**Kick-off: four-wheeled outdoor research rover**

University and institute robotics groups want a rover that carries their own instruments over paths, grass and gravel. They will alter and repair it themselves with hand tools. We plan to build 40 a year.

What it has to do:
- Carry 25 kg of instruments on top, mounted by the users.
- Drive at 1 m/s, turn on the spot with that payload, and run 3 hours on a charge. The supply is 24 V.
- Climb a 15° slope, and stay put on it with the power off.
- Pass a 700 mm gate, and clear stones 65 mm high between its wheels.
- Fit a 1.5 m van bay with everything attached, and weigh no more than 75 kg without payload.
- Survive 5 g jolts from kerbs, and a 2,000 N push on its front.
- Let one person on foot steer it, or haul it when it is dead, with up to 200 N by hand.

It must carry the laser scanner that these groups already use. This is 155 mm wide, 154 deep and 185 high, and weighs 4.5 kg. Its back has four M6 threads, 110 apart across and 95 in height. It looks through 180°, in a plane 63 mm above its base. The rover must also sense what the scanner misses, such as glass, on all sides.

People will walk beside it. Anyone at any side must be able to stop it, and so must contact at the front. Stopping may not depend on software and may not shut down the computer.

It works outdoors at 0 to 40 °C, in dust and showers. It isn't hosed down and doesn't wade.

Parts and labour should stay below €12,000, without the scanner. Processes and suppliers are open.

**Design reasoning**

## Loads that the ground sets

My mass budget is 56.5 kg, but the pieces add up to about 65 kg by estimate. I therefore size for 65 + 25 = 90 kg: 883 N, or 221 N a wheel and 1,100 N in a 5 g jolt.

- A 15° slope needs 883 × sin 15° = 229 N, or 18 N·m a side on 310 mm tyres.
- Turning on the spot drags the tyres sideways. With axles 400 apart, wheels 514 apart and a friction of 0.8, each side needs 2 × 0.8 × 221 × (200/326) × 0.155 = 34 N·m. This sizes the drive.

## Turning on the spot inside a 700 mm gate

| Option | Sized at 700 mm | Result |
|---|---|---|
| Steered front wheels | A 310 × 110 tyre turned 30° sweeps 250 mm; two leave 200 for the body | Too narrow, and it can't turn on the spot |
| A motor on each axle | Two 196 mm gearmotors end to end leave 35 of 427 mm between the walls for bearings and couplings | Too tight; four motors, brakes and drivers to pay for |
| One motor a side, belted to both wheels | The motors lie across the tub, one ahead of the other | Chosen |

Skid steering costs torque and tyre wear, but has no steering joints.

## From motor to wheel

Each motor gives 0.55 N·m at 5,000 rpm. Through a 40:1 gearbox, 2:1 belts and 78 % efficiency, that is 34 N·m at 62.5 rpm, or 1.01 m/s. The driver's 23 A peak, against 14.5 A steady, gives 54 N·m.

Chains would need oil in a closed bay, so I use HTD 8M belts, 20 wide. A toothed roller inside each belt moves 22 mm in a slot to tighten it. The far belt pulls 47.5 mm from the gearbox's face, so the pinion's outer end runs in a 6001 bearing on a stub in the tub's wall.

The wheel overhangs its outer bearing by 36 mm. A jolt while sliding sideways bends the axle with 1,100 × 0.036 + 0.8 × 1,100 × 0.155 = 176 N·m. A 20 mm shaft sees 225 MPa there and, by estimate, about 245 at the hub's keyway, which C45 bears. A 17 mm one would see 366 MPa, above the 305 or so at which normalised C45 yields. Hence 20 mm axles in 6204 bearings.

## A tub with the instruments on its lid

A tube frame with panels would need sealing at every panel, and a moulded body needs tools that 40 a year can't repay. A welded sheet tub with a hinged hood has one seam. Its 7 mm foam gasket is squeezed to 4.76 mm, and hard rests of that height carry the hood together with the hinges.

Two rails, 210 apart, offer eight M4 threads to the users. Each stands 43 mm inside the deck's corner. At 5 g a rail presses with 613 N. Over 524 mm of 1.9 mm deck that is 613 × 43 / 315 mm³ = 84 MPa, where 5052-H32 yields at about 160.

Two 12 V, 30 Ah lead-acid batteries lie low at the ends. Lithium would be lighter, but the mass limit leaves room for the cheaper kind, which any lab can buy.

## Seeing low and stopping softly

On the deck the scanner would take payload space and look over low obstacles. At the nose its plane is 168 mm high, 16 mm below the reaching part of the bumper arms. Its lower front edge still allows a ramp of about 22°.

Seventeen ultrasonic transducers cover glass: five in front, five on each side and two behind. Folded strips aim most of them, so no housings are moulded.

A pressure-sensitive edge leads the front bumper, backed by a 25.4 mm square tube. 2,000 N at the middle of its 320 mm span gives at most 160 N·m, or 141 MPa; away from welds 6061-T6 yields at about 240.

The edge stands 41 mm out of its channel and can't flatten to nothing. From 0.45 m/s, 60 ms of delay and braking at 7.8 m/s² use 27 + 13 = 40 mm. That is its limit at best; above it the edge alone isn't enough. It is 390 mm long, so it doesn't cover the tyres.

## Hauling a dead rover

A pole rises at 51° from the rear bumper. Laid flat, it would make the rover 1.57 m long. 200 N across the grip puts 98 N·m into the 22.2 mm tube at its upper bolt, or 127 MPa of the same 240. The bolts cross it on the neutral axis.

One knob in the rear wall opens both spring brakes by cable, so this needs no current. Laden on a 15° slope, the rover then pulls with up to 229 N, more than the 200 N by hand, so the knob must only arm a lever on the grip that brakes when let go. Unarmed, the lever must move nothing, or a hand clenched in fright would hold the brakes open against the stop loop. How the knob couples this lever to both brake cables is still to be worked out.

## Pieces and how they are made

| Pieces | Material | Process and what it asks |
|---|---|---|
| Tub, hood, trays, brackets, drive plates, sonar strips, battery clamps | 5052-H32, 1.2 to 4.8 mm | Laser and brake; one bend radius per thickness, reliefs at corners |
| Rails, bumper arms, handle lugs | 6061-T6 plate | Laser; edges of rails and front arms tapped in a jig |
| Bumper tubes, rear bar, pole, stem | 6061-T6 stock | Sawn, drilled; flats milled on the rear bar |
| Hubs, bearing housings, stubs, spacers, grip | 6061-T6 | Turned; both bearing seats in one chucking |
| Axles | C45 | Turned, keyways milled, seats ground |
| Rim halves | 5052-H32, 1.9 mm | Spun; 320 a year repay a former, not press dies |
| Handle sleeve and collar | Acetal | Turned |
| Window | Polycarbonate | Routed |
| Gasket, pads, hood rests | Foam, EPDM, ABS | Laser-cut |
| Display housing | ASA | Printed, no mould |
| Circuit boards | FR4 | Etched and assembled |

Bought: gearmotors with brakes and encoders, pulleys, belts, bearings, tyres, batteries, computer, sensors, switches, hinges, latches and gas struts.

## Stop loop and cables

Four stop buttons at the corners of the hood's sloping flanks, the safety edge and the brake release's switch lie in one series loop. It feeds the drive contactor, both brakes and the drivers' enable. Opening it stops the rover with no processor involved, and the computer stays on. Holding the start button bridges the edge, so the rover can back away.

The hood's loom crosses over beside the hinges, parallel to their pins, so opening the hood mostly twists it. The brake cables keep bends of 40 mm radius. Leads to the electronics tray are plugged.

## Building and opening it

1. Weld and coat the tub, then fit brackets and scanner while it is empty.
2. Lower in the drives with slack belts, add the axles, slide in the pulleys and tighten.
3. Fit belt guards, driver shelf, batteries and electronics tray.
4. Hinge the finished hood, pin its struts, then add latches, bumpers, handle and wheels.

For service the payload comes off first, because the struts lift only the bare hood. Lifted with 25 kg still on it, the hood could drop on someone's hands, so it needs a ratchet stay that catches it at any angle. Its place and strength are still to be worked out; until then safe opening is missed. The electronics tray lifts off four studs to free the batteries.

## Check against the brief

| Target | Verdict |
|---|---|
| 25 kg on top | Deck holds by calculation; whole hood to be tested. The antenna rod stands 37 mm and the inertial unit 7 mm above the rails, so a payload plate needs cut-outs |
| 1 m/s | Not surely met: 1.01 m/s by calculation, or about 1.00 as the loaded tyres flatten, leaves nothing for a sagging battery. To be tested on a nearly empty one; if it falls short, the motors must turn faster |
| Turn on the spot | Met at friction 0.8 with no steady margin; at 1.1 it needs 46 N·m, within the short peak |
| 3 h, 24 V | Doubtful. The nominal 720 Wh would allow 240 W, but at this rate lead-acid gives about three quarters, or 180 W; electronics and brakes take about 120 W. The other 60 W push with some 39 N at 1 m/s, 4 % of the laden weight, and grass or gravel can ask twice that. A larger battery has to be worked out before release, then tested |
| 15° slope | Met: 18 of 34 N·m. Holding needs 0.22 N·m at a 1 N·m brake |
| 700 mm gate | Met, 624 mm |
| 65 mm stones | Met, 76 mm under the floor's screw heads, less about 5 by estimate where the loaded tyres flatten |
| 1.5 m bay | Met as drawn, 1,354 mm from edge to grip. The sprung carrier adds 124, but the hinged pole can stand upright in the van: from edge to rear bumper that makes 1,059 + 124 = 1,183, which leaves 317 in the bay for slippery ground |
| 75 kg | About 65 kg by estimate, above my own budget; to be weighed |
| 5 g jolts | Axles and deck calculated; the rest to be tested |
| 2,000 N at the front | Beam calculated as drawn; arms, welds and wall to be tested. At the end of a 624 mm edge, 144 mm outside the arms, the push makes 288 N·m, or 253 MPa. That is too much beside the welds, so the wider edge needs a stronger beam |
| 200 N by hand | Missed: with the brakes open only the hand holds the rover on a slope, and a level pull can tip it. Pole calculated; welds, sideways hauling and the gearboxes' drag to be tested. The grip is only 668 mm high, yet a level pull of 200 N makes 134 N·m about the rear wheels, against 128 from a central 65 kg, so it can lift the front wheels. The pole must hinge on the rear bar, 220 mm up, where 200 N makes only 44 N·m, with a light catch to hold it up, both still to be worked out. It then pulls only along itself, at 51° with about 120 of the 200 N level; whether that hauls the laden rover is to be tested. Steering on foot takes no such force: a thumb stick on the grip does it, to be tried at walking pace |
| Scanner | Met, on its four threads |
| Sensing on all sides | Transducers face all four sides; gaps between beams to be tested |
| Stop from any side | Met for a payload up to 2 × 165 = 330 mm wide: a button at each corner, on the hood's sloping flanks, since on the deck a plate wider than 228 mm would cover them. A wider plate still leaves 560 − 491 = 69 mm above them for a hand, but begins to hide them from above, and from 360 mm hides them wholly; whether people then find them is to be tested, and from 360 mm the plate needs stop buttons of its own in the loop, whose connection isn't designed yet |
| Stop on front contact | Missed. The edge covers only the middle 390 of 624 mm, so a front tyre can touch something unnoticed. From 0.45 m/s it would have to flatten almost wholly; above that, or on slippery ground, its travel is too short, so within 1 m of anything sensed ahead the controller slows to 0.3 m/s, which takes 0.46 m at a gentle 1 m/s² and leaves the edge 18 + 6 = 24 mm to yield on dry ground; that part is software. The edge must span 624 mm, on a sprung carrier that yields at least 60 + 64 = 124 mm for 1 m/s; slippery ground needs more, still to be worked out, and the rover grows longer |
| Stopping without software, computer on | Met for the buttons at any speed |
| 0 to 40 °C, dust, showers | To be tested; vents have splash-proof filters |
| Repair with hand tools | Partly met: screws and plugs serve most repairs, but the axle bearings need a press, so spare axles are supplied in their housings with bearings fitted, and a battery change means lifting out the electronics tray |
| €12,000 | Not costed; parts and labour must be added up before release. Two motors, lead-acid batteries and sheet without tooling serve it |

The model below doesn't yet have the wide edge with its sprung carrier and stronger beam, the hinged pole, the brake lever on its grip, the hood's ratchet stay, the larger battery or the connection for a wide payload plate's stop buttons; each of them holds up its release.

The belts need a test too: if one wheel has all the grip, the peak pull is 54 / 0.056 = 964 N.

design.py (build123d, millimetres) builds the pieces and their assembly, and ends with product, the parts list, where each made piece names the folder of its shop programs. Its other words: bodies: what moves as one, the first standing still; joins: how the copies of a body hold; joints: a tree, each at 0 in the pose drawn; stops: copies that meet at the end of a range; loops: pins that close a linkage; couples: gears, screws, belts and cables; rolls: how it runs on the floor; cables: drawn only; order: each copy with the way it comes from, and how far; show: about six seconds of the product at work; along: threaded on before the wire is fixed; carries: the load of its use; yearly: how many are made in a year; spec: the ratings, loads, sizes and flows of such a product; drives: what moves each axis; tools: tool points with their payload. Part 1 of 4:

FILE: design.py
"""Four-wheeled, skid-steered outdoor research rover. The front points to -x, the robot's left side to -y."""
import math
from collections import defaultdict
from functools import cache

from build123d import *


X, Y, Z = Vector(1, 0, 0), Vector(0, 1, 0), Vector(0, 0, 1)
BOTH = (-1, 1)
ON_FLOOR = (Align.CENTER, Align.CENTER, Align.MIN)

# Stock sheet and plate, and the inside radius that each is bent to
THIN, LIGHT, SKIN, SHEET, WEB, PLATE, BAR = 1.21, 1.52, 1.9, 2.66, 3.42, 4.76, 7.94
BEND_R = {THIN: 1.5, LIGHT: 2, SKIN: 2, SHEET: 3, WEB: 4}

# Metric threads: pitch, clearance hole, hole of a self-clinching nut
PITCH = {3: 0.5, 4: 0.7, 5: 0.8, 6: 1, 8: 1.25}
CLEAR = {3: 3.4, 4: 4.5, 5: 5.5, 6: 6.6, 8: 9}
CLINCH = {3: 4.2, 4: 5.4, 5: 6.4, 6: 8.7}
BUSH_CHAMFER, CHAMFER, NOSE_CHAMFER = 0.3, 0.5, 2

# Stance
TYRE_D, TYRE_W = 310, 110
AXLE_X, WHEEL_Y, AXLE_Z = 200, 257, TYRE_D / 2

# Body
HALF_L, HALF_W = 335, 178
FLOOR_Z, RIM_Z, KNEE_Z, DECK_Z = 80, 305, 380, 505
DECK_HALF_W, BROW_X, TAIL_X = 148, -225, 325
CHIN = 60  # the tub's ends slope up from the floor at 45 degrees
LIP, WELD_GAP = 16, 0.2  # flanges on both sides of the seam
GASKET_T, GASKET_W, SEAM = 7, 12, PLATE  # soft EPDM foam of 6 kPa, squeezed by a third
REST, REST_X, REST_Y = (40, 6, SEAM), (-295, 0), 165.5  # hard pads in the seam carry hood and payload, and the latches draw the hood onto them
BOND_SCREW_AT = (20, 222)  # a bonding point for the tub, beside the left latch
HOOD_Z = RIM_Z + SEAM
FLOOR_TOP = FLOOR_Z + SHEET
CEILING = DECK_Z - SKIN
FLANK_UP = Vector(0, HALF_W - DECK_HALF_W, DECK_Z - KNEE_Z)
NOSE_UP = Vector(HALF_L + BROW_X, 0, DECK_Z - KNEE_Z)
TAIL_UP = Vector(TAIL_X - HALF_L, 0, DECK_Z - KNEE_Z)
FLANK = Plane((0, -HALF_W, KNEE_Z), X, X.cross(FLANK_UP))  # the three slopes: y runs up from the knee, z points out
NOSE = Plane((-HALF_L, 0, KNEE_Z), -Y, NOSE_UP.cross(Y))
TAIL = Plane((HALF_L, 0, KNEE_Z), Y, Y.cross(TAIL_UP))
FAR_FLANK = Plane((0, HALF_W, KNEE_Z), -X, Vector(0, -FLANK.z_dir.Y, FLANK.z_dir.Z))  # the right flank, where x runs forward
WINDOW_T, WINDOW_SILL, WINDOW_FRAME, WINDOW_LAP = 4, 18, 10, 6

# Sonars
SONAR_Z, SONAR_SLOT_H, SONAR_BAND_H, SONAR_SCREW_H = 344.5, 41, 51, 33
SONAR_D, SONAR_BEZEL, SONAR_DEEP, SONAR_FACET = 36, 40, 8, 50
SIDE_SLOT, SIDE_SCREWS = (-316, -56), (-325, -45)
SIDE_SONARS = [(-240, 45), (-183, 30), (-129, 15), (-79, 0)]  # x, and degrees turned forward
FRONT_SLOT_HALF, FRONT_SCREWS_HALF = 152, 163
FRONT_SONARS = [(-104, 30), (-49, 15), (0, 0), (49, -15), (104, -30)]
LONE_SONAR_X, LONE_SLOT, LONE_SCREWS = 287, 48, 68
REAR_SONAR_Y = 62
BAND_EAR, LID_LAP = 6.5, 4

# Rails and what stands on the deck
RAIL_Y, RAIL_H, RAIL_NOSE, RAIL_BROW, RAIL_TAIL = 105, 55, -217, -180, 307
RAIL_HOLE_D, RAIL_HOLE_X, RAIL_HOLE_PITCH, RAIL_HOLES, RAIL_HOLE_H = 36, -143, 52, 9, 29
RAIL_SCREWS = [RAIL_HOLE_X + (2 * k - 0.5) * RAIL_HOLE_PITCH for k in range(5)]
RAIL_PAYLOAD = [x + RAIL_HOLE_PITCH for x in RAIL_SCREWS[:-1]]
RAIL_TAP = 13
STOPS = [(face, (way * x, 95)) for x in (-198, 288) for face, way in ((FLANK, 1), (FAR_FLANK, -1))]  # on the flanks, so that a payload plate doesn't cover them
RADIO_AT, RADIO, RADIO_SCREWS = (-34, 18), (108, 90, 34), 60
WHIP_AT, WHIP_D, WHIP_H = (32, 28), 13, 58
INERTIAL_AT, INERTIAL, INERTIAL_SCREWS = (88, 67), (90, 58, 62), 60
POD_AT, POD, POD_WALL, POD_SCREWS = (108, -12), (118, 86, 26), 2.4, (106, 0)
LCD, LCD_SCREWS, LCD_GLASS = (93, 70, 1.6), (88, 65), (78, 51, 8)  # a 128 x 64 module
KNOB_AT, KNOB_D, KNOB_H = (213, 2), 32, 16
START_AT, STUB_AT = (207, -62), (299, 86)
DECK_GROMMET_AT, GROMMET_HOLE, RADIO_LEAD_D, RADIO_LEAD_Y = (-130, -10), 20, 4, 3
PATCH_AT, PATCH, PATCH_SCREWS, PATCH_PLUG = (11, 73), (94, 106, 21), 50, (14, -61)  # on the left flank
PANEL_THREAD = 16  # buttons and sockets, M16 x 1

# Hinges, latches and struts
HINGE_Y, HINGE_L, HINGE_LEAF, HINGE_T, HINGE_KNUCKLE, HINGE_SCREWS = 138, 50, 30, 2, 8, (42, 30)
HINGE_AT = Vector(HALF_L + HINGE_KNUCKLE / 2, 0, RIM_Z + SEAM / 2)
HOOD_OPEN = 60
LATCH_Z, LATCH_REACH, LATCH_SCREWS, KEEPER_SCREWS = 285, 43, (-24, -50), (11, 14)
STRUT_BLOCK, STRUT_WASHER_T = (40, 25.4, 12.7), 2
STRUT_FOOT = Vector(240, 0, 262)  # behind the rear tyre
STRUT_HEAD = Vector(0, 0, 358)  # the open hood lets the strut out to its full 365
STRUT_SHUT = (STRUT_HEAD - STRUT_FOOT).length
STRUT_STROKE = (HINGE_AT + (STRUT_HEAD - HINGE_AT).rotate(Axis.Y, HOOD_OPEN) - STRUT_FOOT).length - STRUT_SHUT
STRUT_Y, STRUT_EYE_T, STRUT_SPACER, STRUT_PIN = 152.4, 6, 6, 12
STRUT_LOCK_D = 18  # a tube on the left strut falls in behind the cylinder when the hood is fully open
FORK_D, FORK_L, FORK_SLOT, FORK_FLOOR, FORK_PIN = 25.4, 37, 6.8, 7.5, 6.1
FORK_EYE = HALF_W - SHEET - STRUT_Y
FORK_SHIM_T = 1  # under the head of the fork's pin, whose shoulder seats on the far cheek and leaves the eye free

# Bumpers: sizes along the arms count from the tub's end
CHEEK_Y, CHEEK_L, BRACKET_Z = 160, 42, 146
BRACKET_TOP = {"Front": 272, "Rear": 240}
BRACKET_T = {"Front": SHEET, "Rear": WEB}  # the rear one takes the handle's 134 N m
BRACKET_ROWS = {"Front": 2, "Rear": 3}
BRACKET_SCREW_Y, BRACKET_EDGE = 142, 15
BACKING_W, BACKING_Z = 56, (BRACKET_Z + BRACKET_TOP["Rear"]) / 2  # doublers lead the pull of its screws into the tub's corners
ARM_BOLT, ARM_BOLT_Z, ARM_LOBE = 28, (165, 219), 28
ARM_Z = (184, 236)
ARM_TIP, TUBE_AT, TUBE_D, TUBE_WALL = 193, (180, 245), 31.75, 1.6
REAR_BAR_AT, REAR_BAR_D, REAR_BAR_TAP = (82, 220), 25.4, 23
TENON, TENON_END, LASER_PLAY = 16, CHEEK_Y + BAR - 0.5, 0.2  # flats on the bar take the handle's torque into the arms
REAR_TAIL, REAR_TAIL_Z = 142, (178, 200)
EDGE_Z, EDGE_L, EDGE_OUT, EDGE_SCREWS = 207, 390, 54, 11
CARRIER_W, CARRIER_H, CARRIER_WALL = 31.75, 12.7, 3.175
BEAM_W = 25.4  # a square tube behind the carrier takes a blow of 2000 N
EDGE_LEAD_Y, EDGE_LEAD_HOLE, EDGE_SLEEVE = -105, 8, 28

# Scanner
SCANNER_W, SCANNER_L, SCANNER_BACK = 155, 154, 58
SCANNER_Z, SCAN_Z, SCANNER_TOP = 105, (148, 232), 290
SCANNER_RECESS, SCANNER_RECESS_Z, SCANNER_LAMPS = (10, 38), (125, 246), (144, 12)  # the lamps: x and pitch
SCANNER_SCREWS = [(side * 55, z) for side in BOTH for z in (160, 255)]
SCANNER_GLANDS = [(100, 238), (128, 215)]
GLAND_THREAD = 12

# Guide handle: lengths count from the rear bar
HANDLE_ANGLE, POLE_AHEAD = 51, 16
LUG_RING_D, LUG_TIP_D, LUG_PLAY = 44, 26, 0.4
POLE_D, POLE_WALL, POLE_SPAN, POLE_BOLTS = 22.225, 3, (20, 497), (36, 72)
SLEEVE_D, SLEEVE_BORE, SLEEVE_SPAN = 28, 22.5, (340, 416)
COLLAR_D, COLLAR_L, COLLAR_SEAT = 27, 16, 12
STEM_D, STEM_SPAN = 15.875, (378, 560)
PIN_D, PIN_L, STEM_PINS = 4, 26, (402, POLE_SPAN[1] - COLLAR_SEAT / 2)  # through sleeve or collar, pole and stem
GRIP_D, GRIP_L, GRIP_AT, THUMB_Y = 25.4, 200, 563, 36

# Wheels
RIM_T, RIM_BEND = SKIN, 3
RIM_LINE = [(18.2, 0), (64, 0), (64, 19), (76, 31), (76, 46), (86, 49)]  # the tyre's side; bead seat of a 6 inch rim
WHEEL_BOLT_PCD, RIM_BOLT_PCD, RIM_BOLTS, RIM_WASHER_T = 70, 108, 8, 1  # the rim bears a tyre filled to 2 bar
HUB_HOLE_PCD, HUB_HOLE_D = 62, 20  # lightening holes
VALVE_HOLE = 8.3
BEAD_GRIP = 1.6  # the tyre's bead is stretched onto its seat
KNOBS, KNOB_L, KNOB_DEEP = 26, 19, 7

# Axle cartridge, outward from the tub's wall
SHAFT_D, COLLAR_SHAFT_D, BEARING_D, BEARING_W = 20, 28, 47, 14  # 6204, sealed, clearance C3; it needs a flat shoulder of 25.6
HOUSING_SPAN, SPIGOT_D, BARREL_D, FLANGE_D, FLANGE_T, HOUSING_PCD = (-17, 61), 54, 55, 88, 10, 72
SEAT_D = BEARING_D - 0.02  # 47 N7, so that the outer rings stay tight in warm aluminium
OUTER_BEARING = 36
CLIP_T, CLIP_GROOVE_D, CLIP_GROOVE_W = 1.75, 49.5, 1.85  # DIN 472, 47
SEAL_W, SEAL_LEAD, HOUSING_FILLET = 7, 1, 1
HUB_FACE = WHEEL_Y - HALF_W - RIM_T
HUB_FLANGE_T, HUB_L, HUB_D, CAP_T = 12, 24, 36, 6
HUB_START = HUB_FACE - HUB_FLANGE_T
PULLEY_L, PULLEY_FACE, BELT_OFFSET = 52, 22, 12.5
PULLEY_MID = HOUSING_SPAN[0] - PULLEY_L / 2
AXLE_SPAN = (HOUSING_SPAN[0] - PULLEY_L + 0.5, HUB_START + HUB_L - 0.5)
KEY, KEY_IN_SHAFT, KEY_IN_HUB, KEY_PLAY = 6, 3.5, 2.8, 0.2  # DIN 6885
KEYS = [(PULLEY_MID, 32), (HUB_START + HUB_L / 2 - 0.5, 20)]  # middle, length
AXLE_TAP = 25
DOUBLER, DOUBLER_FOOT = 108, 11  # the foot reaches down to the bend of the floor

# Drive of the left side; the right one is the same, turned half round
PLATE_Y, PLATE_FLANGE, PLATE_FOOT, PLATE_HEAD, PLATE_WAIST_Z, PLATE_TOP = 100, 36, 130, 175, 214, 260
PLATE_SCREW_Y, PLATE_SCREWS = 124, (-110, 0, 110)
PLATE_WINDOWS = [((90, 16), (52, 136)), ((14, -40), (64, 32)), ((-58, 67), (72, 34))]  # air for the motors: middle and size; the plate stays whole round the rollers
MOTOR_X = -57
GEARBOX_D, GEARBOX_L, GEARBOX_PILOT, GEARBOX_PCD, GEARBOX_RATIO = 62, 56, 40, 52, 40
MOTOR_D, MOTOR_L, BRAKE_D, BRAKE_L, ENCODER_D, ENCODER_L = 76, 100, 56, 25, 40, 15
OUTPUT_D, OUTPUT_SPAN, OUTPUT_KEY = 16, (7, 45.5), (5, 25, 29)  # key: size, length, middle
STUB_BEARING = (12, 28, 8)  # 6001, sealed: it carries the pinion's outer end on a stub in the tub's wall
STUB_FLANGE_D, STUB_FLANGE_T, STUB_D, STUB_PCD = 56, 5, 20, 40
STUB_PLAY, STUB_HOLE = 2, 7  # the stub floats in its holes until it is screwed tight
BELT_PITCH, BELT_W, BELT_BACK, BELT_LAND = 8, 20, 1.55, 0.69  # HTD 8M
PINION_TEETH, PULLEY_TEETH, ROLLER_TEETH = 22, 44, 22  # the roller is toothed and runs inside its belt, which is never bent backwards
BELTS = {"Short": dict(teeth=70, axle=-AXLE_X, idler=-116, plane=-1, seat=19), "Long": dict(teeth=98, axle=AXLE_X, idler=20, plane=1, seat=24)}  # both rollers stand near the gearbox, where the plate is stiff
BAY_END, BAY_WALL_W, GUARD_Y, GUARD_SCREW_X, GUARD_TAB = 263, 81, 170, 100, 22  # the belts run in a closed bay
ROLLER_W, ROLLER_AXLE_D, ROLLER_AXLE_L, ROLLER_SLOT = 22, 16, 24, (-16, 6)
LEVER_PIVOT, LEVER_ARM, LEVER_SWING, RELEASE_TRAVEL, BOWDEN_D = (32, 5), 22, 15, 6, 4  # the brake's hand release; its pivot from the axis and from the brake's back
BOWDEN_R = 40  # the tightest bend in which the wire runs freely in its sheath

# Batteries, U1 case
BATTERY, BATTERY_X, BATTERY_POSTS, PAD_T = (130, 195, 160), 190, (-45, 70), 2
BATTERY_TRAY_L, BATTERY_TRAY_H, BATTERY_WINDOW = 165, 22, (84, 120)
CLAMP_W, CLAMP_ROD_X, CLAMP_ROD_L, CLAMP_ROD_TOP, CLAMP_TAB = 25, 78, 180, 272, (8, 40)  # nuts on two rods draw a bar onto any case from 150 to 172 high

# Shelves, trays and boards
BOARD_T, BOARD_CORNER, BOARD_EDGE, STANDOFF_L = 1.6, 3, 5, 8
SHELF_HALF_L, SHELF_Z, SHELF_SCREW_X = 60, 208, 40
DRIVER, DRIVER_Y = (110, 80), 45
DRIVER_PLUGS = dict(supply=(46, 19), motor=(-46, 19), brake=(-36, -32), encoder=(-14, -32), link=(24, -32))
MOUNT_X, MOUNT_D, MOUNT_H, MOUNT_STUD = 160, 20, 20, 18
TRAY_Z, TRAY_SPAN, TRAY_HALF_W, TRAY_LIP = PLATE_TOP + MOUNT_H, (-254, 256), 138, 14
TRAY_TOP = TRAY_Z + SKIN
TRAY_FAN_AT = (110, 0)  # it blows down onto drivers and motors
UNITS = {  # on the tray: middle, size, and the screws through their feet; the computer's plugs are all at its rear, with 88 or more free behind them
    "Computer": ((-35, 0), (220, 230, 116), [(x, y) for x in (-80, 80) for y in (-122, 122)]),
    "Fuse block": ((205, 5), (84, 56, 32), [(0, -35), (0, 35)]),
    "Contactor": ((205, -78), (50, 46, 52), [(-32, 0), (32, 0)]),
    "Converter": ((-220, 0), (62, 84, 28), [(0, -49), (0, 49)]),
    "Junction box": ((205, 88), (60, 44, 30), [(-37, 0), (37, 0)]),
}
TRAY_WINDOWS = [((-35, 0), (200, 216)), ((-220, 0), (40, 64)), ((-210, -92), (64, 60)), ((-210, 92), (64, 60))]
CONTACTOR_STUDS = (26, 24)
FOOT_T = 2
CAMERA_X, CAMERA_SEAT_Z, CAMERA, CAMERA_BRACKET_W = -206, 398, (66, 50, 50), 56
HOOD_TRAY_SPAN, HOOD_TRAY_Z, HOOD_TRAY_HALF_W, HOOD_TRAY_FLANGE = (25, 270), 462, 91, 25
CONTROLLER, CONTROLLER_X = (100, 130), 84
CONTROLLER_PLUGS = dict(loom=(-8, 54), stop_out=(-42, 30), stop_in=(-42, -30), radio=(-42, 0), fan_a=(-20, -56), fan_b=(4, -56),
                        start=(40, 42), display=(40, 16), knob=(40, -14), inertial=(40, -42), sonar_a=(22, 29), sonar_b=(22, 1), sonar_c=(22, -28))
HOOD_TRAY_SLOT_X = 143
SONAR_BOARD, SONAR_BOARD_X, SONAR_BOARD_Y = (110, 50), 207, (-57, 0, 57)
SONAR_BUS, SONAR_PLUGS = (-47, 0), [(-35 + 14 * k, 17) for k in range(6)]
FAN, FAN_T, FAN_FLANGE, FAN_SCREWS, FAN_AT, FILTER_T = 60, 25, 4, 50, (62, 62), 3  # both fans in the tail blow in; the air leaves low down, through the front chin
VENT_W, VENT_PITCH, VENT_SLOTS = 5.5, 8.5, (56, 54, 46, 26)
LOOM_D, LOOM_CLIP, LOOM_OFF, LOOM_GLAND = 9, (-114, 367), 7.5, (14, 8, 16)  # its clip in the hood, and its gland on the junction box: x, y, height
PANEL_Z, REAR_PANEL = 268, {"Charge fuse": 100, "Breaker": 70, "Joystick socket": 30, "Release body": -104, "Charge socket": -70}


def grid(length, width, at=(0, 0)):
    """The corners of a rectangle of screws."""
    return sorted({(at[0] + a * length / 2, at[1] + b * width / 2) for a in BOTH for b in BOTH})


def ring(pcd, count=4, start=0):
    return [(pcd / 2 * math.cos(a), pcd / 2 * math.sin(a)) for a in (math.radians(start + 360 * k / count) for k in range(count))]


def board_holes(size, at=(0, 0)):
    return grid(size[0] - 2 * BOARD_EDGE, size[1] - 2 * BOARD_EDGE, at)


def folded(points, t, r=None):
    """The section of a sheet that is folded at the points; the metal lies to the left of their way."""
    r = r or BEND_R[t]
    near = [Vector(p) for p in points]
    ways = [(b - a).normalized() for a, b in zip(near, near[1:])]
    lefts = [Z.cross(w) for w in ways]
    far = [near[0] + lefts[0] * t, *[p + (a + b) * (t / (1 + a.dot(b))) for p, a, b in zip(near[1:], lefts, lefts[1:])], near[-1] + lefts[-1] * t]
    outside = [a.cross(b).Z > 0 for a, b in zip(ways, ways[1:])]
    with BuildSketch() as section:
        with BuildLine():
            FilletPolyline(*near, radius=[r + t * o for o in outside])
            FilletPolyline(*far, radius=[r + t * (not o) for o in outside])
            Line(near[0], far[0])
            Line(near[-1], far[-1])
        make_face()
    return section.sketch


def outline(points):
    """A closed outline; a corner (x, y, r) is rounded."""
    with BuildSketch() as flat:
        with BuildLine():
            Polyline(*[p[:2] for p in points], close=True)
        make_face()
        for p in points:
            if len(p) > 2:
                fillet(flat.vertices().sort_by_distance((*p[:2], 0))[0], p[2])
    return flat.sketch


def mirrored(points):
    """The right half of an outline, from the bottom up, and its left half."""
    return [*points, *[(-p[0], *p[1:]) for p in reversed(points)]]


def spun(points):
    """Adds what the outline (radius, z) sweeps about z."""
    revolve(Plane.XZ * outline(points), Axis.Z)


def pierce(face, spots, d, depth=10):
    """Holes at the spots of a face, reaching depth to both sides of it."""
    if spots:
        with Locations(*[face.location * Pos(*s) for s in spots]):
            Cylinder(d / 2, 2 * depth, mode=Mode.SUBTRACT)


def window(face, spots, size, r, depth=5):
    """Openings with round corners at the spots of a face."""
    with BuildSketch(face) as opening:
        with Locations(*spots):
            RectangleRounded(*size, r)
    extrude(opening.sketch, amount=depth, both=True, mode=Mode.SUBTRACT)


def post(at, d, h, mode=Mode.ADD):
    """A cylinder that stands on a place."""
    with Locations(at):
        Cylinder(d / 2, h, align=ON_FLOOR, mode=mode)


def block(at, size, r=0, mode=Mode.ADD):
    """A box that stands on a point, with its upright corners rounded."""
    with BuildSketch(Plane(at)) as base:
        RectangleRounded(*size[:2], r) if r else Rectangle(*size[:2])
    extrude(base.sketch, amount=size[2], mode=mode)


def level(z, up=1):
    """A level face; its x and y are the robot's when it looks up, and y is reversed when it looks down."""
    return Plane((0, 0, z), X, Z * up)


# The upright faces: x runs across, y is the height, z points out
LEFT, RIGHT = Plane((0, -HALF_W, 0), X, -Y), Plane((0, HALF_W, 0), -X, Y)
FRONT, REAR = Plane((-HALF_L, 0, 0), -Y, -X), Plane((HALF_L, 0, 0), Y, X)
SIDES = [(LEFT, 1), (RIGHT, -1)]
DECK = level(DECK_Z)
CHIN_FACE = Plane((HALF_L - (CHIN - SHEET) / 2, 0, (FLOOR_TOP + FLOOR_Z + CHIN) / 2), Y, X - Z)  # of the rear end; y runs up from its middle


def span(ends):
    return ends[1] - ends[0]


def middle(ends):
    return (ends[0] + ends[1]) / 2


def bracket_screws(end):
    pitch = (BRACKET_TOP[end] - BRACKET_Z - 2 * BRACKET_EDGE) / (BRACKET_ROWS[end] - 1)
    return [(side * BRACKET_SCREW_Y, BRACKET_Z + BRACKET_EDGE + k * pitch) for side in BOTH for k in range(BRACKET_ROWS[end])]


def panel(*names):
    return [(REAR_PANEL[name], PANEL_Z) for name in names]


def fan_screws(spots):
    return [p for at in spots for p in grid(FAN_SCREWS, FAN_SCREWS, at)]


def vents(face, spots):
    """Slots, and the holes for a filter behind them."""
    pierce(face, fan_screws(spots), CLEAR[4], 4)
    with BuildSketch(face) as slots:
        for row, length in enumerate(VENT_SLOTS):
            with Locations(*[p for at in spots for p in grid(0, 2 * row * VENT_PITCH, at)]):
                SlotOverall(length, VENT_W)
    extrude(slots.sketch, amount=4, both=True, mode=Mode.SUBTRACT)


def glands(end):
    """Where cables pass an end wall, on its face."""
    return [(-y, z) for y, z in [*SCANNER_GLANDS, (EDGE_LEAD_Y, EDGE_Z)]] if end == "Front" else []


def hinge_screws(way):
    return [(side * HINGE_Y + b * HINGE_SCREWS[1] / 2, HINGE_AT.Z + way * HINGE_SCREWS[0] / 2) for side in BOTH for b in BOTH]


LATCH_SPOTS = [(0, LATCH_Z + z) for z in LATCH_SCREWS]
KEEPER_SPOTS = [(side * KEEPER_SCREWS[1] / 2, LATCH_Z + LATCH_REACH + KEEPER_SCREWS[0]) for side in BOTH]
AXLE_SPOTS = [(end * AXLE_X, AXLE_Z) for end in BOTH]
FAN_SPOTS = [(side * FAN_AT[0], FAN_AT[1]) for side in BOTH]
OUTLET_SPOTS = grid(2 * FAN_AT[0], 0)
REST_SPOTS = [(x, side * REST_Y) for x in REST_X for side in BOTH]
STUB_SPOT, STUB_SCREWS = (MOTOR_X, AXLE_Z), ring(STUB_PCD, 3, 90)
RIM_SCREWS = ring(RIM_BOLT_PCD, RIM_BOLTS, 180 / RIM_BOLTS)
CLAMP_RODS = grid(2 * CLAMP_ROD_X, 0)


# ---------------------------------------------------------------- Tub

def lip_notches(z, t):
    """Takes the ends off a shell's lips, where the lips of the end walls lie."""
    for end in BOTH:
        block((end * HALF_L, 0, z), (2 * (LIP + WELD_GAP), 2 * (HALF_W - t - BEND_R[t]), t), mode=Mode.SUBTRACT)


def corner_reliefs(z, t):
    """Keeps an end wall's lip and its bend clear of the shell's bends."""
    for side in BOTH:
        block((HALF_L, side * HALF_W, z), (2 * LIP, 2 * (t + BEND_R[t] + WELD_GAP), t + BEND_R[t]), mode=Mode.SUBTRACT)


@cache
def make_tub_shell():
    with BuildPart() as shell:
        section = folded(mirrored([(HALF_W - LIP, RIM_Z), (HALF_W, RIM_Z), (HALF_W, FLOOR_Z)])[::-1], SHEET)
        extrude(Plane.YZ * section, amount=HALF_L, both=True)
        lip_notches(RIM_Z - SHEET, SHEET)
        for end in BOTH:  # the sides slope up at both ends
            toe, flat = end * (HALF_L - CHIN + SHEET + BEND_R[SHEET]), FLOOR_TOP + BEND_R[SHEET]
            corner = outline([(toe, FLOOR_Z - 1), (toe, flat), (end * HALF_L, FLOOR_Z + CHIN), (end * HALF_L, FLOOR_Z - 1)])
            extrude(Plane.XZ * corner, amount=HALF_W, both=True, mode=Mode.SUBTRACT)
        for face, way in SIDES:
            pierce(face, [(way * STRUT_FOOT.X, STRUT_FOOT.Z)], CLEAR[6])
            pierce(face, AXLE_SPOTS, SPIGOT_D + 0.3)
            pierce(face, [(x + u, z + v) for x, z in AXLE_SPOTS for u, v in ring(HOUSING_PCD, start=45)], CLEAR[6])
            pierce(face, LATCH_SPOTS, CLINCH[4])
            pierce(face, [STUB_SPOT], STUB_D + STUB_PLAY)
            pierce(face, [(MOTOR_X + u, AXLE_Z + v) for u, v in STUB_SCREWS], CLINCH[5])
        pierce(LEFT, [BOND_SCREW_AT], CLINCH[4])
        pierce(level(FLOOR_Z), [(x, side * PLATE_SCREW_Y) for x in PLATE_SCREWS for side in BOTH], CLEAR[6])
    return shell.part


def end_wall(end):
    """An end wall that stands inside the shell; built as the rear one."""
    inside, r = HALF_W - SHEET, BEND_R[SHEET]
    with BuildPart() as wall:
        section = folded([(HALF_L - CHIN + SHEET, FLOOR_TOP), (HALF_L, FLOOR_Z + CHIN), (HALF_L, RIM_Z), (HALF_L - LIP, RIM_Z)], SHEET)
        extrude(Plane.XZ * section, amount=inside, both=True)
        chin = Plane((HALF_L - CHIN + SHEET, 0, FLOOR_TOP), Y, X - Z)
        for side in BOTH:
            extrude(chin * outline([(side * (inside - 2 * r), -1), (side * (inside + 1), -1), (side * (inside + 1), 2 * r)]), amount=2 * SHEET, both=True, mode=Mode.SUBTRACT)
        corner_reliefs(RIM_Z - SHEET - r, SHEET)
        pierce(REAR, bracket_screws(end), CLINCH[6] if end == "Front" else CLEAR[6] + 0.4)
        pierce(REAR, glands(end), GLAND_THREAD + 0.4)
        if end == "Front":
            pierce(REAR, SCANNER_SCREWS, CLEAR[6])
            vents(CHIN_FACE, OUTLET_SPOTS)
        else:
            pierce(REAR, hinge_screws(-1), CLINCH[5])
            pierce(REAR, panel(*REAR_PANEL), PANEL_THREAD + 0.3)
    return wall.part


@cache
def make_tub_front():
    return end_wall("Front")


@cache
def make_tub_rear():
    return end_wall("Rear")


@cache
def make_axle_doubler():
    with BuildPart() as doubler:
        block((0, DOUBLER_FOOT / 2, 0), (DOUBLER, DOUBLER + DOUBLER_FOOT, SHEET), 25)
        pierce(Plane.XY, [(0, 0)], SPIGOT_D + 0.6)
        pierce(Plane.XY, ring(HOUSING_PCD, start=45), CLEAR[6] + 0.4)
    return doubler.part


@cache
def make_bracket_doubler():
    with BuildPart() as doubler:
        block((0, 0, 0), (BACKING_W, BRACKET_TOP["Rear"] - BRACKET_Z, SHEET), 6)
        pierce(Plane.XY, [(0, z - BACKING_Z) for y, z in bracket_screws("Rear") if y > 0], CLINCH[6])
    return doubler.part


@cache
def make_battery_tray():
    with BuildPart() as tray:
        half, tab = BATTERY[0] / 2 + SKIN + 1.5, CLAMP_ROD_X + CLAMP_TAB[0]
        extrude(Plane.XZ * folded(mirrored([(tab, BATTERY_TRAY_H), (half, BATTERY_TRAY_H), (half, 0)])[::-1], SKIN), amount=BATTERY_TRAY_L / 2, both=True)
        for side in BOTH:  # the brims are cut back to two tabs for the rods
            block((0, side * (BATTERY_TRAY_L + CLAMP_TAB[1]) / 2, BATTERY_TRAY_H - 2 * BEND_R[SKIN]), (3 * tab, BATTERY_TRAY_L, BATTERY_TRAY_H), mode=Mode.SUBTRACT)
        pierce(level(BATTERY_TRAY_H), CLAMP_RODS, CLINCH[5], 3)
        window(Plane.XY, [(0, 0)], BATTERY_WINDOW, 10)
    return tray.part


@cache
def make_strut_block():
    with BuildPart() as pad:
        block((0, 0, 0), STRUT_BLOCK)
        pierce(Plane.XY, [(0, 0)], 5, STRUT_BLOCK[2])  # M5
    return pad.part


@cache
def make_strut_fork():
    with BuildPart() as fork:  # stands on the tub's wall; the slot opens toward +y
        post((0, 0, 0), FORK_D, FORK_L)
        block((0, FORK_D / 2 - FORK_FLOOR, FORK_EYE - FORK_SLOT / 2), (FORK_D, FORK_D, FORK_SLOT), mode=Mode.SUBTRACT)
        post((0, 0, 0), FORK_PIN, FORK_EYE, Mode.SUBTRACT)
        post((0, 0, FORK_EYE), 5, FORK_L, Mode.SUBTRACT)  # M5
    return fork.part


@cache
def make_gasket():
    with BuildPart() as gasket:
        length, width = 2 * (HALF_L - SHEET), 2 * (HALF_W - SHEET)
        block((0, 0, 0), (length, width, GASKET_T), 6)
        block((0, 0, 0), (length - 2 * GASKET_W, width - 2 * GASKET_W, GASKET_T), 3, Mode.SUBTRACT)
        window(Plane.XY, REST_SPOTS, (REST[0] + 1, REST[1] + 1), 1.5, GASKET_T)  # it runs on unbroken outside the rests
    return gasket.part


@cache
def make_hood_rest():
    with BuildPart() as rest:
        block((0, 0, 0), REST, 1)
    return rest.part


# ---------------------------------------------------------------- Hood

def setback(r, slope):
    """How far from the deck's corner its bend ends, along a slope."""
    return r * math.tan(math.atan2(slope.Z, math.hypot(slope.X, slope.Y)) / 2)


FLANK_FLAT = FLANK_UP.length - setback(BEND_R[SKIN] + SKIN, FLANK_UP)
DECK_SPAN = [end * HALF_L + up.X * FLANK_FLAT / FLANK_UP.length for end, up in ((-1, NOSE_UP), (1, TAIL_UP))]


def sonar_window(face, ends, screws):
    window(face, [(middle(ends), SONAR_Z)], (abs(span(ends)), SONAR_SLOT_H), 3)
    pierce(face, grid(abs(span(screws)), SONAR_SCREW_H, (middle(screws), SONAR_Z)), CLEAR[4])


def lone_window(face, x):
    sonar_window(face, (x - LONE_SLOT / 2, x + LONE_SLOT / 2), (x - LONE_SCREWS / 2, x + LONE_SCREWS / 2))


def patch_spots():
    return [(PATCH_AT[0] + side * PATCH_SCREWS / 2, PATCH_AT[1]) for side in BOTH]


@cache
def make_hood_shell():
    with BuildPart() as shell:
        section = folded(mirrored([(HALF_W - LIP, HOOD_Z), (HALF_W, HOOD_Z), (HALF_W, KNEE_Z), (DECK_HALF_W, DECK_Z)]), SKIN)
        extrude(Plane.YZ * section, amount=HALF_L, both=True)
        lip_notches(HOOD_Z, SKIN)
        for end, deck_x in zip(BOTH, DECK_SPAN):  # the flanks follow the slopes of nose and tail
            corner = outline([(end * HALF_L, 1), (deck_x, FLANK_FLAT), (deck_x, FLANK_FLAT + 20), (end * (HALF_L + 1), FLANK_FLAT + 20), (end * (HALF_L + 1), 1)])
            extrude(FLANK * corner, amount=6, both=True, mode=Mode.SUBTRACT)
            extrude(mirror(FLANK * corner, Plane.XZ, mode=Mode.PRIVATE), amount=6, both=True, mode=Mode.SUBTRACT)
            block((deck_x + end * 100, 0, DECK_Z - 10), (200, 2 * DECK_HALF_W - 4, 20), mode=Mode.SUBTRACT)
        for face, way in SIDES:
            sonar_window(face, [way * x for x in SIDE_SLOT], [way * x for x in SIDE_SCREWS])
            lone_window(face, way * LONE_SONAR_X)
            pierce(face, KEEPER_SPOTS, CLINCH[4])
        pierce(FLANK, patch_spots(), CLEAR[4])
        pierce(FLANK, [(PATCH_AT[0] + PATCH_PLUG[0], PATCH_AT[1] + PATCH_PLUG[1])], 8)
        pierce(DECK, [(x, side * RAIL_Y) for x in RAIL_SCREWS for side in BOTH], CLEAR[4], 3)
        for face, spot in STOPS:
            pierce(face, [spot], PANEL_THREAD + 0.3, 3)
        pierce(DECK, [KNOB_AT, START_AT, STUB_AT], PANEL_THREAD + 0.3, 3)
        pierce(DECK, [*grid(RADIO_SCREWS, 0, RADIO_AT), *grid(INERTIAL_SCREWS, 0, INERTIAL_AT)], CLEAR[4], 3)
        pierce(DECK, grid(*POD_SCREWS, POD_AT), CLEAR[3], 3)
        pierce(DECK, [DECK_GROMMET_AT, POD_AT, INERTIAL_AT], GROMMET_HOLE, 3)  # cable ways
    return shell.part


def hood_end(slope, up):
    """Adds an end of the hood that stands inside the shell, from its lip to the deck; built as the rear one."""
    inside, top = HALF_W - SKIN, up.length * (CEILING - KNEE_Z) / up.Z
    brow, knee = Vector(HALF_L - abs(up.X), DECK_Z), end_half_width(up, 3)
    extrude(Plane.XZ * folded([(HALF_L - LIP, HOOD_Z), (HALF_L, HOOD_Z), (HALF_L, KNEE_Z), brow], SKIN), amount=inside, both=True)
    kept = mirrored([(knee, 0), (knee, 3), (end_half_width(up, top), top, 3)])
    extrude(slope * outline([(HALF_W, 0), *kept, (-HALF_W, 0), (-HALF_W, top + 9), (HALF_W, top + 9)]), amount=5, both=True, mode=Mode.SUBTRACT)
    for side in BOTH:
        block((HALF_L, side * (knee + 1), KNEE_Z - 4), (10, 2, 4), mode=Mode.SUBTRACT)
    corner_reliefs(HOOD_Z, SKIN)


def end_half_width(up, s):
    """The room inside the shell at s up the slope of an end."""
    return HALF_W - SKIN * FLANK_UP.length / FLANK_UP.Z - FLANK_UP.Y * s / up.length


def window_side(grow):
    low, high = WINDOW_SILL - grow, NOSE_UP.length - WINDOW_FRAME - 3 + grow
    return [(end_half_width(NOSE_UP, s) - WINDOW_FRAME + grow, s) for s in (low, high)]


def window_outline(grow):
    return outline(mirrored([(*corner, 6) for corner in window_side(grow)]))


@cache
def make_hood_front():
    slope = Plane(TAIL.origin, Y, Vector(-NOSE.z_dir.X, 0, NOSE.z_dir.Z))
    with BuildPart() as front:
        hood_end(slope, NOSE_UP)
        extrude(slope * window_outline(0), amount=5, both=True, mode=Mode.SUBTRACT)
        sonar_window(REAR, (-FRONT_SLOT_HALF, FRONT_SLOT_HALF), (-FRONT_SCREWS_HALF, FRONT_SCREWS_HALF))
    return front.part


@cache
def make_hood_rear():
    with BuildPart() as rear:
        hood_end(TAIL, TAIL_UP)
        pierce(REAR, hinge_screws(1), CLINCH[5])
        for side in BOTH:
            lone_window(REAR, side * REAR_SONAR_Y)
        vents(TAIL, FAN_SPOTS)
    return rear.part


@cache
def make_window():
    with BuildPart() as pane:
        extrude(window_outline(WINDOW_LAP), amount=WINDOW_T, dir=Z)
    return pane.part


@cache
def make_rail():
    with BuildPart() as rail:
        side = outline([(RAIL_NOSE, 0), (RAIL_TAIL, 0), (RAIL_TAIL, RAIL_H, 3), (RAIL_BROW, RAIL_H, 5), (RAIL_NOSE, 4)])
        extrude(Plane.XZ * side, amount=BAR / 2, both=True)
        pierce(Plane.XZ, [(RAIL_HOLE_X + k * RAIL_HOLE_PITCH, RAIL_HOLE_H) for k in range(RAIL_HOLES)], RAIL_HOLE_D)
        pierce(level(0), [(x, 0) for x in RAIL_SCREWS], 4, RAIL_TAP)  # M4
        pierce(level(RAIL_H), [(x, 0) for x in RAIL_PAYLOAD], 4, RAIL_TAP)  # M4
    return rail.part


# ---------------------------------------------------------------- Sonar bands: x runs along the wall, y into the hood, z up

def facets(sonars):
    """Both ends of the facet of each transducer; the end that looks back along the beam touches the wall."""
    ends = []
    for x, angle in sonars:
        dx, dy = (SONAR_FACET / 2 * f(math.radians(angle)) for f in (math.cos, math.sin))
        ends.append((Vector(x - dx, abs(dy) + dy), Vector(x + dx, abs(dy) - dy)))
    return ends


def sonar_seats(sonars):
    return [Plane((a + b) / 2, b - a, (b - a).cross(Z)) for a, b in facets(sonars)]


def zigzag(sonars, slot, ends):
    """The corners of a band from end to end; where it lies flat on the wall it has none."""
    corners = [Vector(slot[0], 0), *[p for pair in facets(sonars) for p in pair], Vector(slot[1], 0)]
    depths = [0, *[p.Y for p in corners], 0]
    return [Vector(ends[0], 0), *[p for k, p in enumerate(corners) if sum(depths[k:k + 3]) > 0], Vector(ends[1], 0)]


def band(sonars, slot, screws):
    with BuildPart() as strip:
        extrude(folded(zigzag(sonars, slot, (screws[0] - BAND_EAR, screws[1] + BAND_EAR)), THIN), amount=SONAR_BAND_H / 2, both=True)
        for seat in sonar_seats(sonars):
            pierce(seat, [(0, 0)], SONAR_D + 0.4, 2)
        pierce(Plane.XZ, grid(span(screws), SONAR_SCREW_H, (middle(screws), 0)), CLINCH[4], 2)
    return strip.part


@cache
def make_side_band():
    return band(SIDE_SONARS, SIDE_SLOT, SIDE_SCREWS)


@cache
def make_front_band():
    return band(FRONT_SONARS, (-FRONT_SLOT_HALF, FRONT_SLOT_HALF), (-FRONT_SCREWS_HALF, FRONT_SCREWS_HALF))


def lid(sonars, slot):
    """Closes the pockets of a band from above or below."""
    ends = slot[0] - LID_LAP, slot[1] + LID_LAP
    with BuildPart() as cover:
        extrude(outline([(ends[0], 0), *[(p.X, p.Y + LID_LAP) for p in zigzag(sonars, slot, ends)], (ends[1], 0)]), amount=THIN, dir=Z)
    return cover.part


@cache
def make_side_band_lid():
    return lid(SIDE_SONARS, SIDE_SLOT)


@cache
def make_front_band_lid():
    return lid(FRONT_SONARS, (-FRONT_SLOT_HALF, FRONT_SLOT_HALF))


@cache
def make_sonar_plate():
    with BuildPart() as plate:
        with BuildSketch(Plane.XZ):
            RectangleRounded(LONE_SCREWS + 2 * BAND_EAR + 3, SONAR_BAND_H, 3)
        extrude(amount=-THIN)
        pierce(Plane.XZ, [(0, 0)], SONAR_D + 0.4)
        pierce(Plane.XZ, grid(LONE_SCREWS, SONAR_SCREW_H), CLINCH[4])
    return plate.part


@cache
def make_sonar():
    with BuildPart() as sonar:  # foil behind a grille, in a housing with a bezel
        spun([(0, -SONAR_DEEP), (SONAR_D / 2, -SONAR_DEEP, 1), (SONAR_D / 2, 0), (SONAR_BEZEL / 2, 0), (SONAR_BEZEL / 2, 2, 1), (17, 2), (17, 1), (0, 1)])
    return sonar.part


@cache
def make_sonar_ring():
    with BuildPart() as keeper:
        spun([(SONAR_D / 2 + 0.3, 0), (SONAR_BEZEL / 2, 0), (SONAR_BEZEL / 2, 2), (SONAR_D / 2 - 0.04, 2), (SONAR_D / 2 - 0.04, 0.8)])
    return keeper.part


# ---------------------------------------------------------------- Bumpers: x runs out from the tub's end, z is the height

def bracket(end):
    with BuildPart() as channel:
        extrude(level(BRACKET_Z) * folded([(CHEEK_L, CHEEK_Y), (0, CHEEK_Y), (0, -CHEEK_Y), (CHEEK_L, -CHEEK_Y)], BRACKET_T[end]), amount=BRACKET_TOP[end] - BRACKET_Z, dir=Z)
        chamfer(channel.edges().filter_by(Axis.Y).group_by(Axis.X)[-1].group_by(Axis.Z)[-1], 20 if end == "Front" else 5)
        pierce(Plane.XZ, [(ARM_BOLT, z) for z in ARM_BOLT_Z], CLEAR[8], CHEEK_Y + 1)
        pierce(Plane.YZ, [*bracket_screws(end), *(SCANNER_SCREWS if end == "Front" else [])], CLEAR[6])
        pierce(Plane.YZ, glands(end), GLAND_THREAD + 0.4)
        window(Plane.YZ, [(0, middle((BRACKET_Z, BRACKET_TOP[end])))], (80, 80) if end == "Front" else (230, 58), 10)
    return channel.part


@cache
def make_front_bracket():
    return bracket("Front")


@cache
def make_rear_bracket():
    return bracket("Rear")


def arm(reach, top):
    """Adds the root of a bumper arm, with its two bolts, and the outline that reaches out from it."""
    with BuildSketch(Plane.XZ) as side:
        add(outline([(1, ARM_BOLT_Z[0]), (2 * ARM_LOBE, ARM_BOLT_Z[0]), *reach, (1, top, 3)]))
        with Locations((ARM_LOBE + 0.5, ARM_BOLT_Z[0])):
            Circle(ARM_LOBE - 0.5)
    extrude(side.sketch, amount=BAR / 2, both=True)
    pierce(Plane.XZ, [(ARM_BOLT, z) for z in ARM_BOLT_Z], CLEAR[8])


@cache
def make_front_arm():
    top = BRACKET_TOP["Front"]
    with BuildPart() as plate:
        arm([(2 * ARM_LOBE, ARM_Z[0], 4), (ARM_TIP, ARM_Z[0], 3), (ARM_TIP, ARM_Z[1]), (2 * ARM_LOBE + 2, ARM_Z[1], 10), (ARM_LOBE - 6, top, 4)], top)
        post(Plane.XZ.offset(-BAR / 2).location * Pos(*TUBE_AT), TUBE_D + 4, BAR)
        pierce(Plane.XZ, [TUBE_AT], 8)  # vents the welded tube
        pierce(Plane.YZ.offset(ARM_TIP), grid(0, EDGE_SCREWS, (0, EDGE_Z)), 4, RAIL_TAP)  # M4
    return plate.part


@cache
def make_rear_arm():
    top, (low, high), nose = BRACKET_TOP["Rear"], REAR_TAIL_Z, REAR_BAR_AT[0] + 20
    with BuildPart() as plate:
        arm([(2 * ARM_LOBE, low, 4), (REAR_TAIL, low, 9), (REAR_TAIL, high, 9), (nose, high, 4), (nose, top - 3, 14)], top)
        with BuildSketch(Plane.XZ) as mortise, Locations(REAR_BAR_AT):
            Circle(REAR_BAR_D / 2 + LASER_PLAY)
            Rectangle(2 * REAR_BAR_D, TENON + LASER_PLAY, mode=Mode.INTERSECT)
        extrude(mortise.sketch, amount=BAR, both=True, mode=Mode.SUBTRACT)
    return plate.part


@cache
def make_rear_bar():
    with BuildPart() as bar:
        Cylinder(REAR_BAR_D / 2, 2 * TENON_END)
        with Locations(*[(side * (TENON + REAR_BAR_D) / 2, 0, end * (CHEEK_Y + BAR / 2)) for side in BOTH for end in BOTH]):
            Box(REAR_BAR_D, REAR_BAR_D, BAR, mode=Mode.SUBTRACT)
        for end in BOTH:
            pierce(level(end * TENON_END), [(0, 0)], 8, REAR_BAR_TAP)  # M8
    return bar.part


def tube(d, wall, ends):
    post((0, 0, ends[0]), d, span(ends))
    post((0, 0, ends[0]), d - 2 * wall, span(ends), Mode.SUBTRACT)


@cache
def make_bumper_tube():
    with BuildPart() as cross:
        tube(TUBE_D, TUBE_WALL, (-CHEEK_Y, CHEEK_Y))
    return cross.part


@cache
def make_bumper_beam():
    with BuildPart() as beam:
        Box(2 * CHEEK_Y, BEAM_W, BEAM_W)
        Box(2 * CHEEK_Y, BEAM_W - 2 * TUBE_WALL, BEAM_W - 2 * TUBE_WALL, mode=Mode.SUBTRACT)
        pierce(Plane.XY, [(EDGE_LEAD_Y, 0)], EDGE_LEAD_HOLE, BEAM_W)
    return beam.part


CARRIER_SCREWS = grid(2 * CHEEK_Y + BAR, EDGE_SCREWS)


@cache
def make_edge_carrier():
    with BuildPart() as carrier:
        block((0, 0, 0), (EDGE_L, CARRIER_W, CARRIER_H))
        block((0, 0, CARRIER_WALL), (EDGE_L, CARRIER_W - 2 * CARRIER_WALL, CARRIER_H), mode=Mode.SUBTRACT)
        pierce(Plane.XY, CARRIER_SCREWS, CLEAR[4])
        pierce(Plane.XY, [(EDGE_LEAD_Y, 0)], EDGE_LEAD_HOLE)
    return carrier.part


@cache
def make_safety_edge():
    half = CARRIER_W / 2 - CARRIER_WALL
    with BuildPart() as edge:
        extrude(Plane.YZ * outline(mirrored([(half, CARRIER_WALL), (half, CARRIER_H), (half + 1, CARRIER_H + 1), (half + 1, EDGE_OUT, 9)])), amount=EDGE_L / 2, both=True)
        block((0, 0, CARRIER_WALL), (EDGE_L - 8, 2 * half - 6, 6), mode=Mode.SUBTRACT)  # the foot is two ribs
        post((EDGE_LEAD_Y, 0, -EDGE_SLEEVE), EDGE_LEAD_HOLE - 0.4, EDGE_SLEEVE + CARRIER_H)  # moulded sleeve of its lead
    return edge.part


# ---------------------------------------------------------------- Guide handle: z runs up the pole, y across the robot

@cache
def make_handle_lug():
    with BuildPart() as lug:
        with BuildSketch(Plane.XZ):
            ring_at, tip_at = Vector(POLE_AHEAD, 0), Vector(0, POLE_BOLTS[1])
            lean = math.degrees(math.acos((LUG_RING_D - LUG_TIP_D) / 2 / (tip_at - ring_at).length))
            left, right = ((tip_at - ring_at).normalized().rotate(Axis.Z, way * lean) for way in BOTH)
            Polygon(ring_at + left * LUG_RING_D / 2, tip_at + left * LUG_TIP_D / 2, tip_at + right * LUG_TIP_D / 2, ring_at + right * LUG_RING_D / 2, align=None)
            with Locations(tip_at):
                Circle(LUG_TIP_D / 2)
            with Locations(ring_at):
                Circle(LUG_RING_D / 2)
                Circle((REAR_BAR_D + WELD_GAP) / 2, mode=Mode.SUBTRACT)
        extrude(amount=PLATE / 2, both=True)
        pierce(Plane.XZ, [(0, s) for s in POLE_BOLTS], CLEAR[6])
    return lug.part


@cache
def make_handle_pole():
    with BuildPart() as pole:
        tube(POLE_D, POLE_WALL, POLE_SPAN)
        pierce(Plane.XZ, [(0, s) for s in POLE_BOLTS], CLEAR[6], POLE_D)
        pierce(Plane.XZ, [(0, s) for s in STEM_PINS], PIN_D, POLE_D)
    return pole.part


PLUG_SPAN = (POLE_SPAN[0], POLE_BOLTS[0] + POLE_BOLTS[1] - POLE_SPAN[0])


@cache
def make_pole_plug():  # keeps the bolts from crushing the pole
    with BuildPart() as plug:
        post((0, 0, PLUG_SPAN[0]), STEM_D, span(PLUG_SPAN))
        pierce(Plane.XZ, [(0, s) for s in POLE_BOLTS], CLEAR[6])
    return plug.part


@cache
def make_spring_pin():
    with BuildPart() as pin:
        tube(PIN_D, 0.8, (-PIN_L / 2, PIN_L / 2))
        Box(PIN_D, 0.5, PIN_L, align=(Align.MIN, Align.CENTER, Align.CENTER), mode=Mode.SUBTRACT)
    return pin.part


@cache
def make_handle_sleeve():
    with BuildPart() as sleeve:
        tube(SLEEVE_D, (SLEEVE_D - SLEEVE_BORE) / 2, (0, span(SLEEVE_SPAN)))
        chamfer(sleeve.edges().filter_by(GeomType.CIRCLE), CHAMFER)
        pierce(Plane.XZ, [(0, STEM_PINS[0] - SLEEVE_SPAN[0])], PIN_D, SLEEVE_D)
    return sleeve.part


COLLAR_BORES = (SLEEVE_BORE, STEM_D + 0.325)  # on the pole, and round the stem


@cache
def make_handle_collar():
    seat, guide = (d / 2 for d in COLLAR_BORES)
    with BuildPart() as collar:
        spun([(seat + CHAMFER, 0), (COLLAR_D / 2, 0), (COLLAR_D / 2, COLLAR_L - NOSE_CHAMFER), (COLLAR_D / 2 - NOSE_CHAMFER, COLLAR_L), (guide, COLLAR_L), (guide, COLLAR_SEAT), (seat, COLLAR_SEAT), (seat, CHAMFER)])
        pierce(Plane.XZ, [(0, COLLAR_SEAT / 2)], PIN_D, COLLAR_D)
    return collar.part


STEM_TAP = 18


@cache
def make_handle_stem():
    with BuildPart() as stem:
        post((0, 0, STEM_SPAN[0]), STEM_D, span(STEM_SPAN))
        pierce(level(STEM_SPAN[1]), [(0, 0)], 6, STEM_TAP)  # M6
        pierce(Plane.XZ, [(0, s) for s in STEM_PINS], PIN_D)
    return stem.part


GRIP_SEAT, GRIP_SPOT = GRIP_AT - STEM_SPAN[1], 6  # from the grip's axis to the stem's end, and to the screw heads
GRIP_SCREWS, GRIP_SOCKET = ((0, 6, 11), (THUMB_Y, 4, 8)), 16  # place, thread, counterbore


@cache
def make_handle_grip():
    with BuildPart() as grip:  # lies along z; the stem comes from -x
        Cylinder(GRIP_D / 2, GRIP_L)
        chamfer(grip.edges().filter_by(GeomType.CIRCLE), NOSE_CHAMFER)
        for s, screw, head in GRIP_SCREWS:
            pierce(Plane.YZ, [(0, s)], CLEAR[screw], GRIP_D)
            pierce(Plane.YZ.offset(GRIP_SPOT + 10), [(0, s)], head)
        pierce(Plane.YZ.offset(-GRIP_SEAT - 10), [(0, 0)], GRIP_SOCKET)
    return grip.part


THUMB, THUMB_TAP = (30, 26, 30), 14

@cache
def make_thumb_stick():
    with BuildPart() as box:  # hangs under the grip, whose axis is y
        block((0, 0, -GRIP_D / 2 + 4 - THUMB[2]), THUMB, 4)
        pierce(Plane.XZ, [(0, 0)], GRIP_D, THUMB[1])
        pierce(level(-GRIP_D / 2), [(0, 0)], 4, THUMB_TAP)
        with Locations(Plane((THUMB[0] / 2, 0, -26), Y, X)):
            Cone(6, 4, 8, align=ON_FLOOR)
    return box.part


# ---------------------------------------------------------------- Wheels: z runs out along the axle from the wheel's middle

VALVE_SEAT = Plane(Vector(*[middle([p[k] for p in RIM_LINE[2:4]]) for k in (0, 1)]).rotate(Axis.X, 90), Y, Z - X)


def rim_half(valve):
    with BuildPart() as rim:
        revolve(Plane.XZ * folded(RIM_LINE, RIM_T, RIM_BEND), Axis.Z)
        pierce(Plane.XY, ring(WHEEL_BOLT_PCD), CLEAR[8], 4)
        pierce(Plane.XY, RIM_SCREWS, CLEAR[5], 4)
        if valve:
            pierce(VALVE_SEAT, [(0, 0)], VALVE_HOLE, 4)
    return rim.part


@cache
def make_outer_rim():
    return rim_half(True)


@cache
def make_inner_rim():
    return rim_half(False)


@cache
def make_tyre():
    top, side, (seat, heel), (flange, flange_z) = TYRE_D / 2, TYRE_W / 2, RIM_LINE[4], RIM_LINE[5]
    top = math.sqrt(top ** 2 - (KNOB_L / 2) ** 2)  # the knobs' corners lie on the tyre's diameter
    base = top - KNOB_DEEP
    tread = [(base - 15, side - 5), (base - 6, side - 12), (base - 2, 28), (base, 9)]
    lining = [(base - 18, side - 10), (base - 6, 28)]
    rows = [([(base - 2, -7), (top, -7), (top, 7), (base - 2, 7)], 0)]
    for way in BOTH:
        for row, shift in (([(base - 4, 11), (top - 0.5, 12), (top - 2, 25), (base - 4, 26)], 0.5),
                           ([(base - 5, 29), (top - 2.5, 30), (top - 6, 41), (base - 8, 42)], 0),
                           ([(base - 9, 44), (top - 7, 45), (top - 13, side - 2), (top - 21, side), (base - 15, side - 7)], 0.5)):
            rows.append(([(r, way * z) for r, z in row], shift))
    with BuildPart() as tyre:
        with BuildSketch(Plane.XZ):
            with BuildLine():
                for line in (tread, lining):
                    Polyline(*line, *[(r, -z) for r, z in reversed(line)])
                for way in BOTH:  # beads and side walls
                    bead = [(r, way * z) for r, z in ((flange - 3, 35), (seat - BEAD_GRIP, 35), (seat - BEAD_GRIP, heel - 0.5), (flange, flange_z))]
                    FilletPolyline(*bead, radius=[1, RIM_BEND + RIM_T])
                    ThreePointArc(bead[-1], (112, way * side), (tread[0][0], way * tread[0][1]))
                    ThreePointArc(bead[0], (112, way * (side - 6)), (lining[0][0], way * lining[0][1]))
            make_face()
        revolve(axis=Axis.Z)
        knobs = []
        for row, shift in rows:
            knob = extrude(Plane.XZ * outline(row), amount=KNOB_L / 2, both=True, mode=Mode.PRIVATE)
            knobs += [Rot(0, 0, (k + shift + 0.25) * 360 / KNOBS) * knob for k in range(KNOBS)]
        add(knobs, clean=False)
    return tyre.part


@cache
def make_valve():
    with BuildPart() as valve:
        spun([(0, -2), (5.5, -2), (5.5, 0), (VALVE_HOLE / 2, 0), (VALVE_HOLE / 2, RIM_T + 2), (3.5, 14), (4.2, 14), (4.2, 23, 1.5), (0, 23)])
    return valve.part


@cache
def make_hub():
    bore, boss, flange = SHAFT_D / 2, HUB_D / 2, FLANGE_D / 2
    with BuildPart() as hub:
        spun([(bore + CHAMFER, 0), (flange - CHAMFER, 0), (flange, CHAMFER), (flange, HUB_FLANGE_T - CHAMFER), (flange - CHAMFER, HUB_FLANGE_T), (boss, HUB_FLANGE_T),
              (boss, HUB_L - CHAMFER), (boss - CHAMFER, HUB_L), (bore, HUB_L), (bore, CHAMFER)])
        block(((bore + KEY_IN_HUB) / 2, 0, 0), (bore + KEY_IN_HUB, KEY, HUB_L), mode=Mode.SUBTRACT)
        pierce(Plane.XY, ring(WHEEL_BOLT_PCD), 8, HUB_L)  # M8
        pierce(Plane.XY, ring(HUB_HOLE_PCD, start=45), HUB_HOLE_D, HUB_L)
    return hub.part


@cache
def make_hub_cap():
    with BuildPart() as cap:
        spun([(CLEAR[8] / 2, 0), (HUB_D / 2, 0), (HUB_D / 2, CAP_T - NOSE_CHAMFER), (HUB_D / 2 - NOSE_CHAMFER, CAP_T), (CLEAR[8] / 2, CAP_T)])
    return cap.part


# ---------------------------------------------------------------- Scanner: x runs forward from its back, z is the height

SCAN_X = SCANNER_L - SCANNER_W / 2


def d_shape(z, r, nose):
    """The scanner's plan ahead of its back, with corners of radius nose."""
    return level(z) * outline([(SCANNER_BACK - 1, -r), (SCAN_X + r, -r, nose), (SCAN_X + r, r, nose), (SCANNER_BACK - 1, r)])
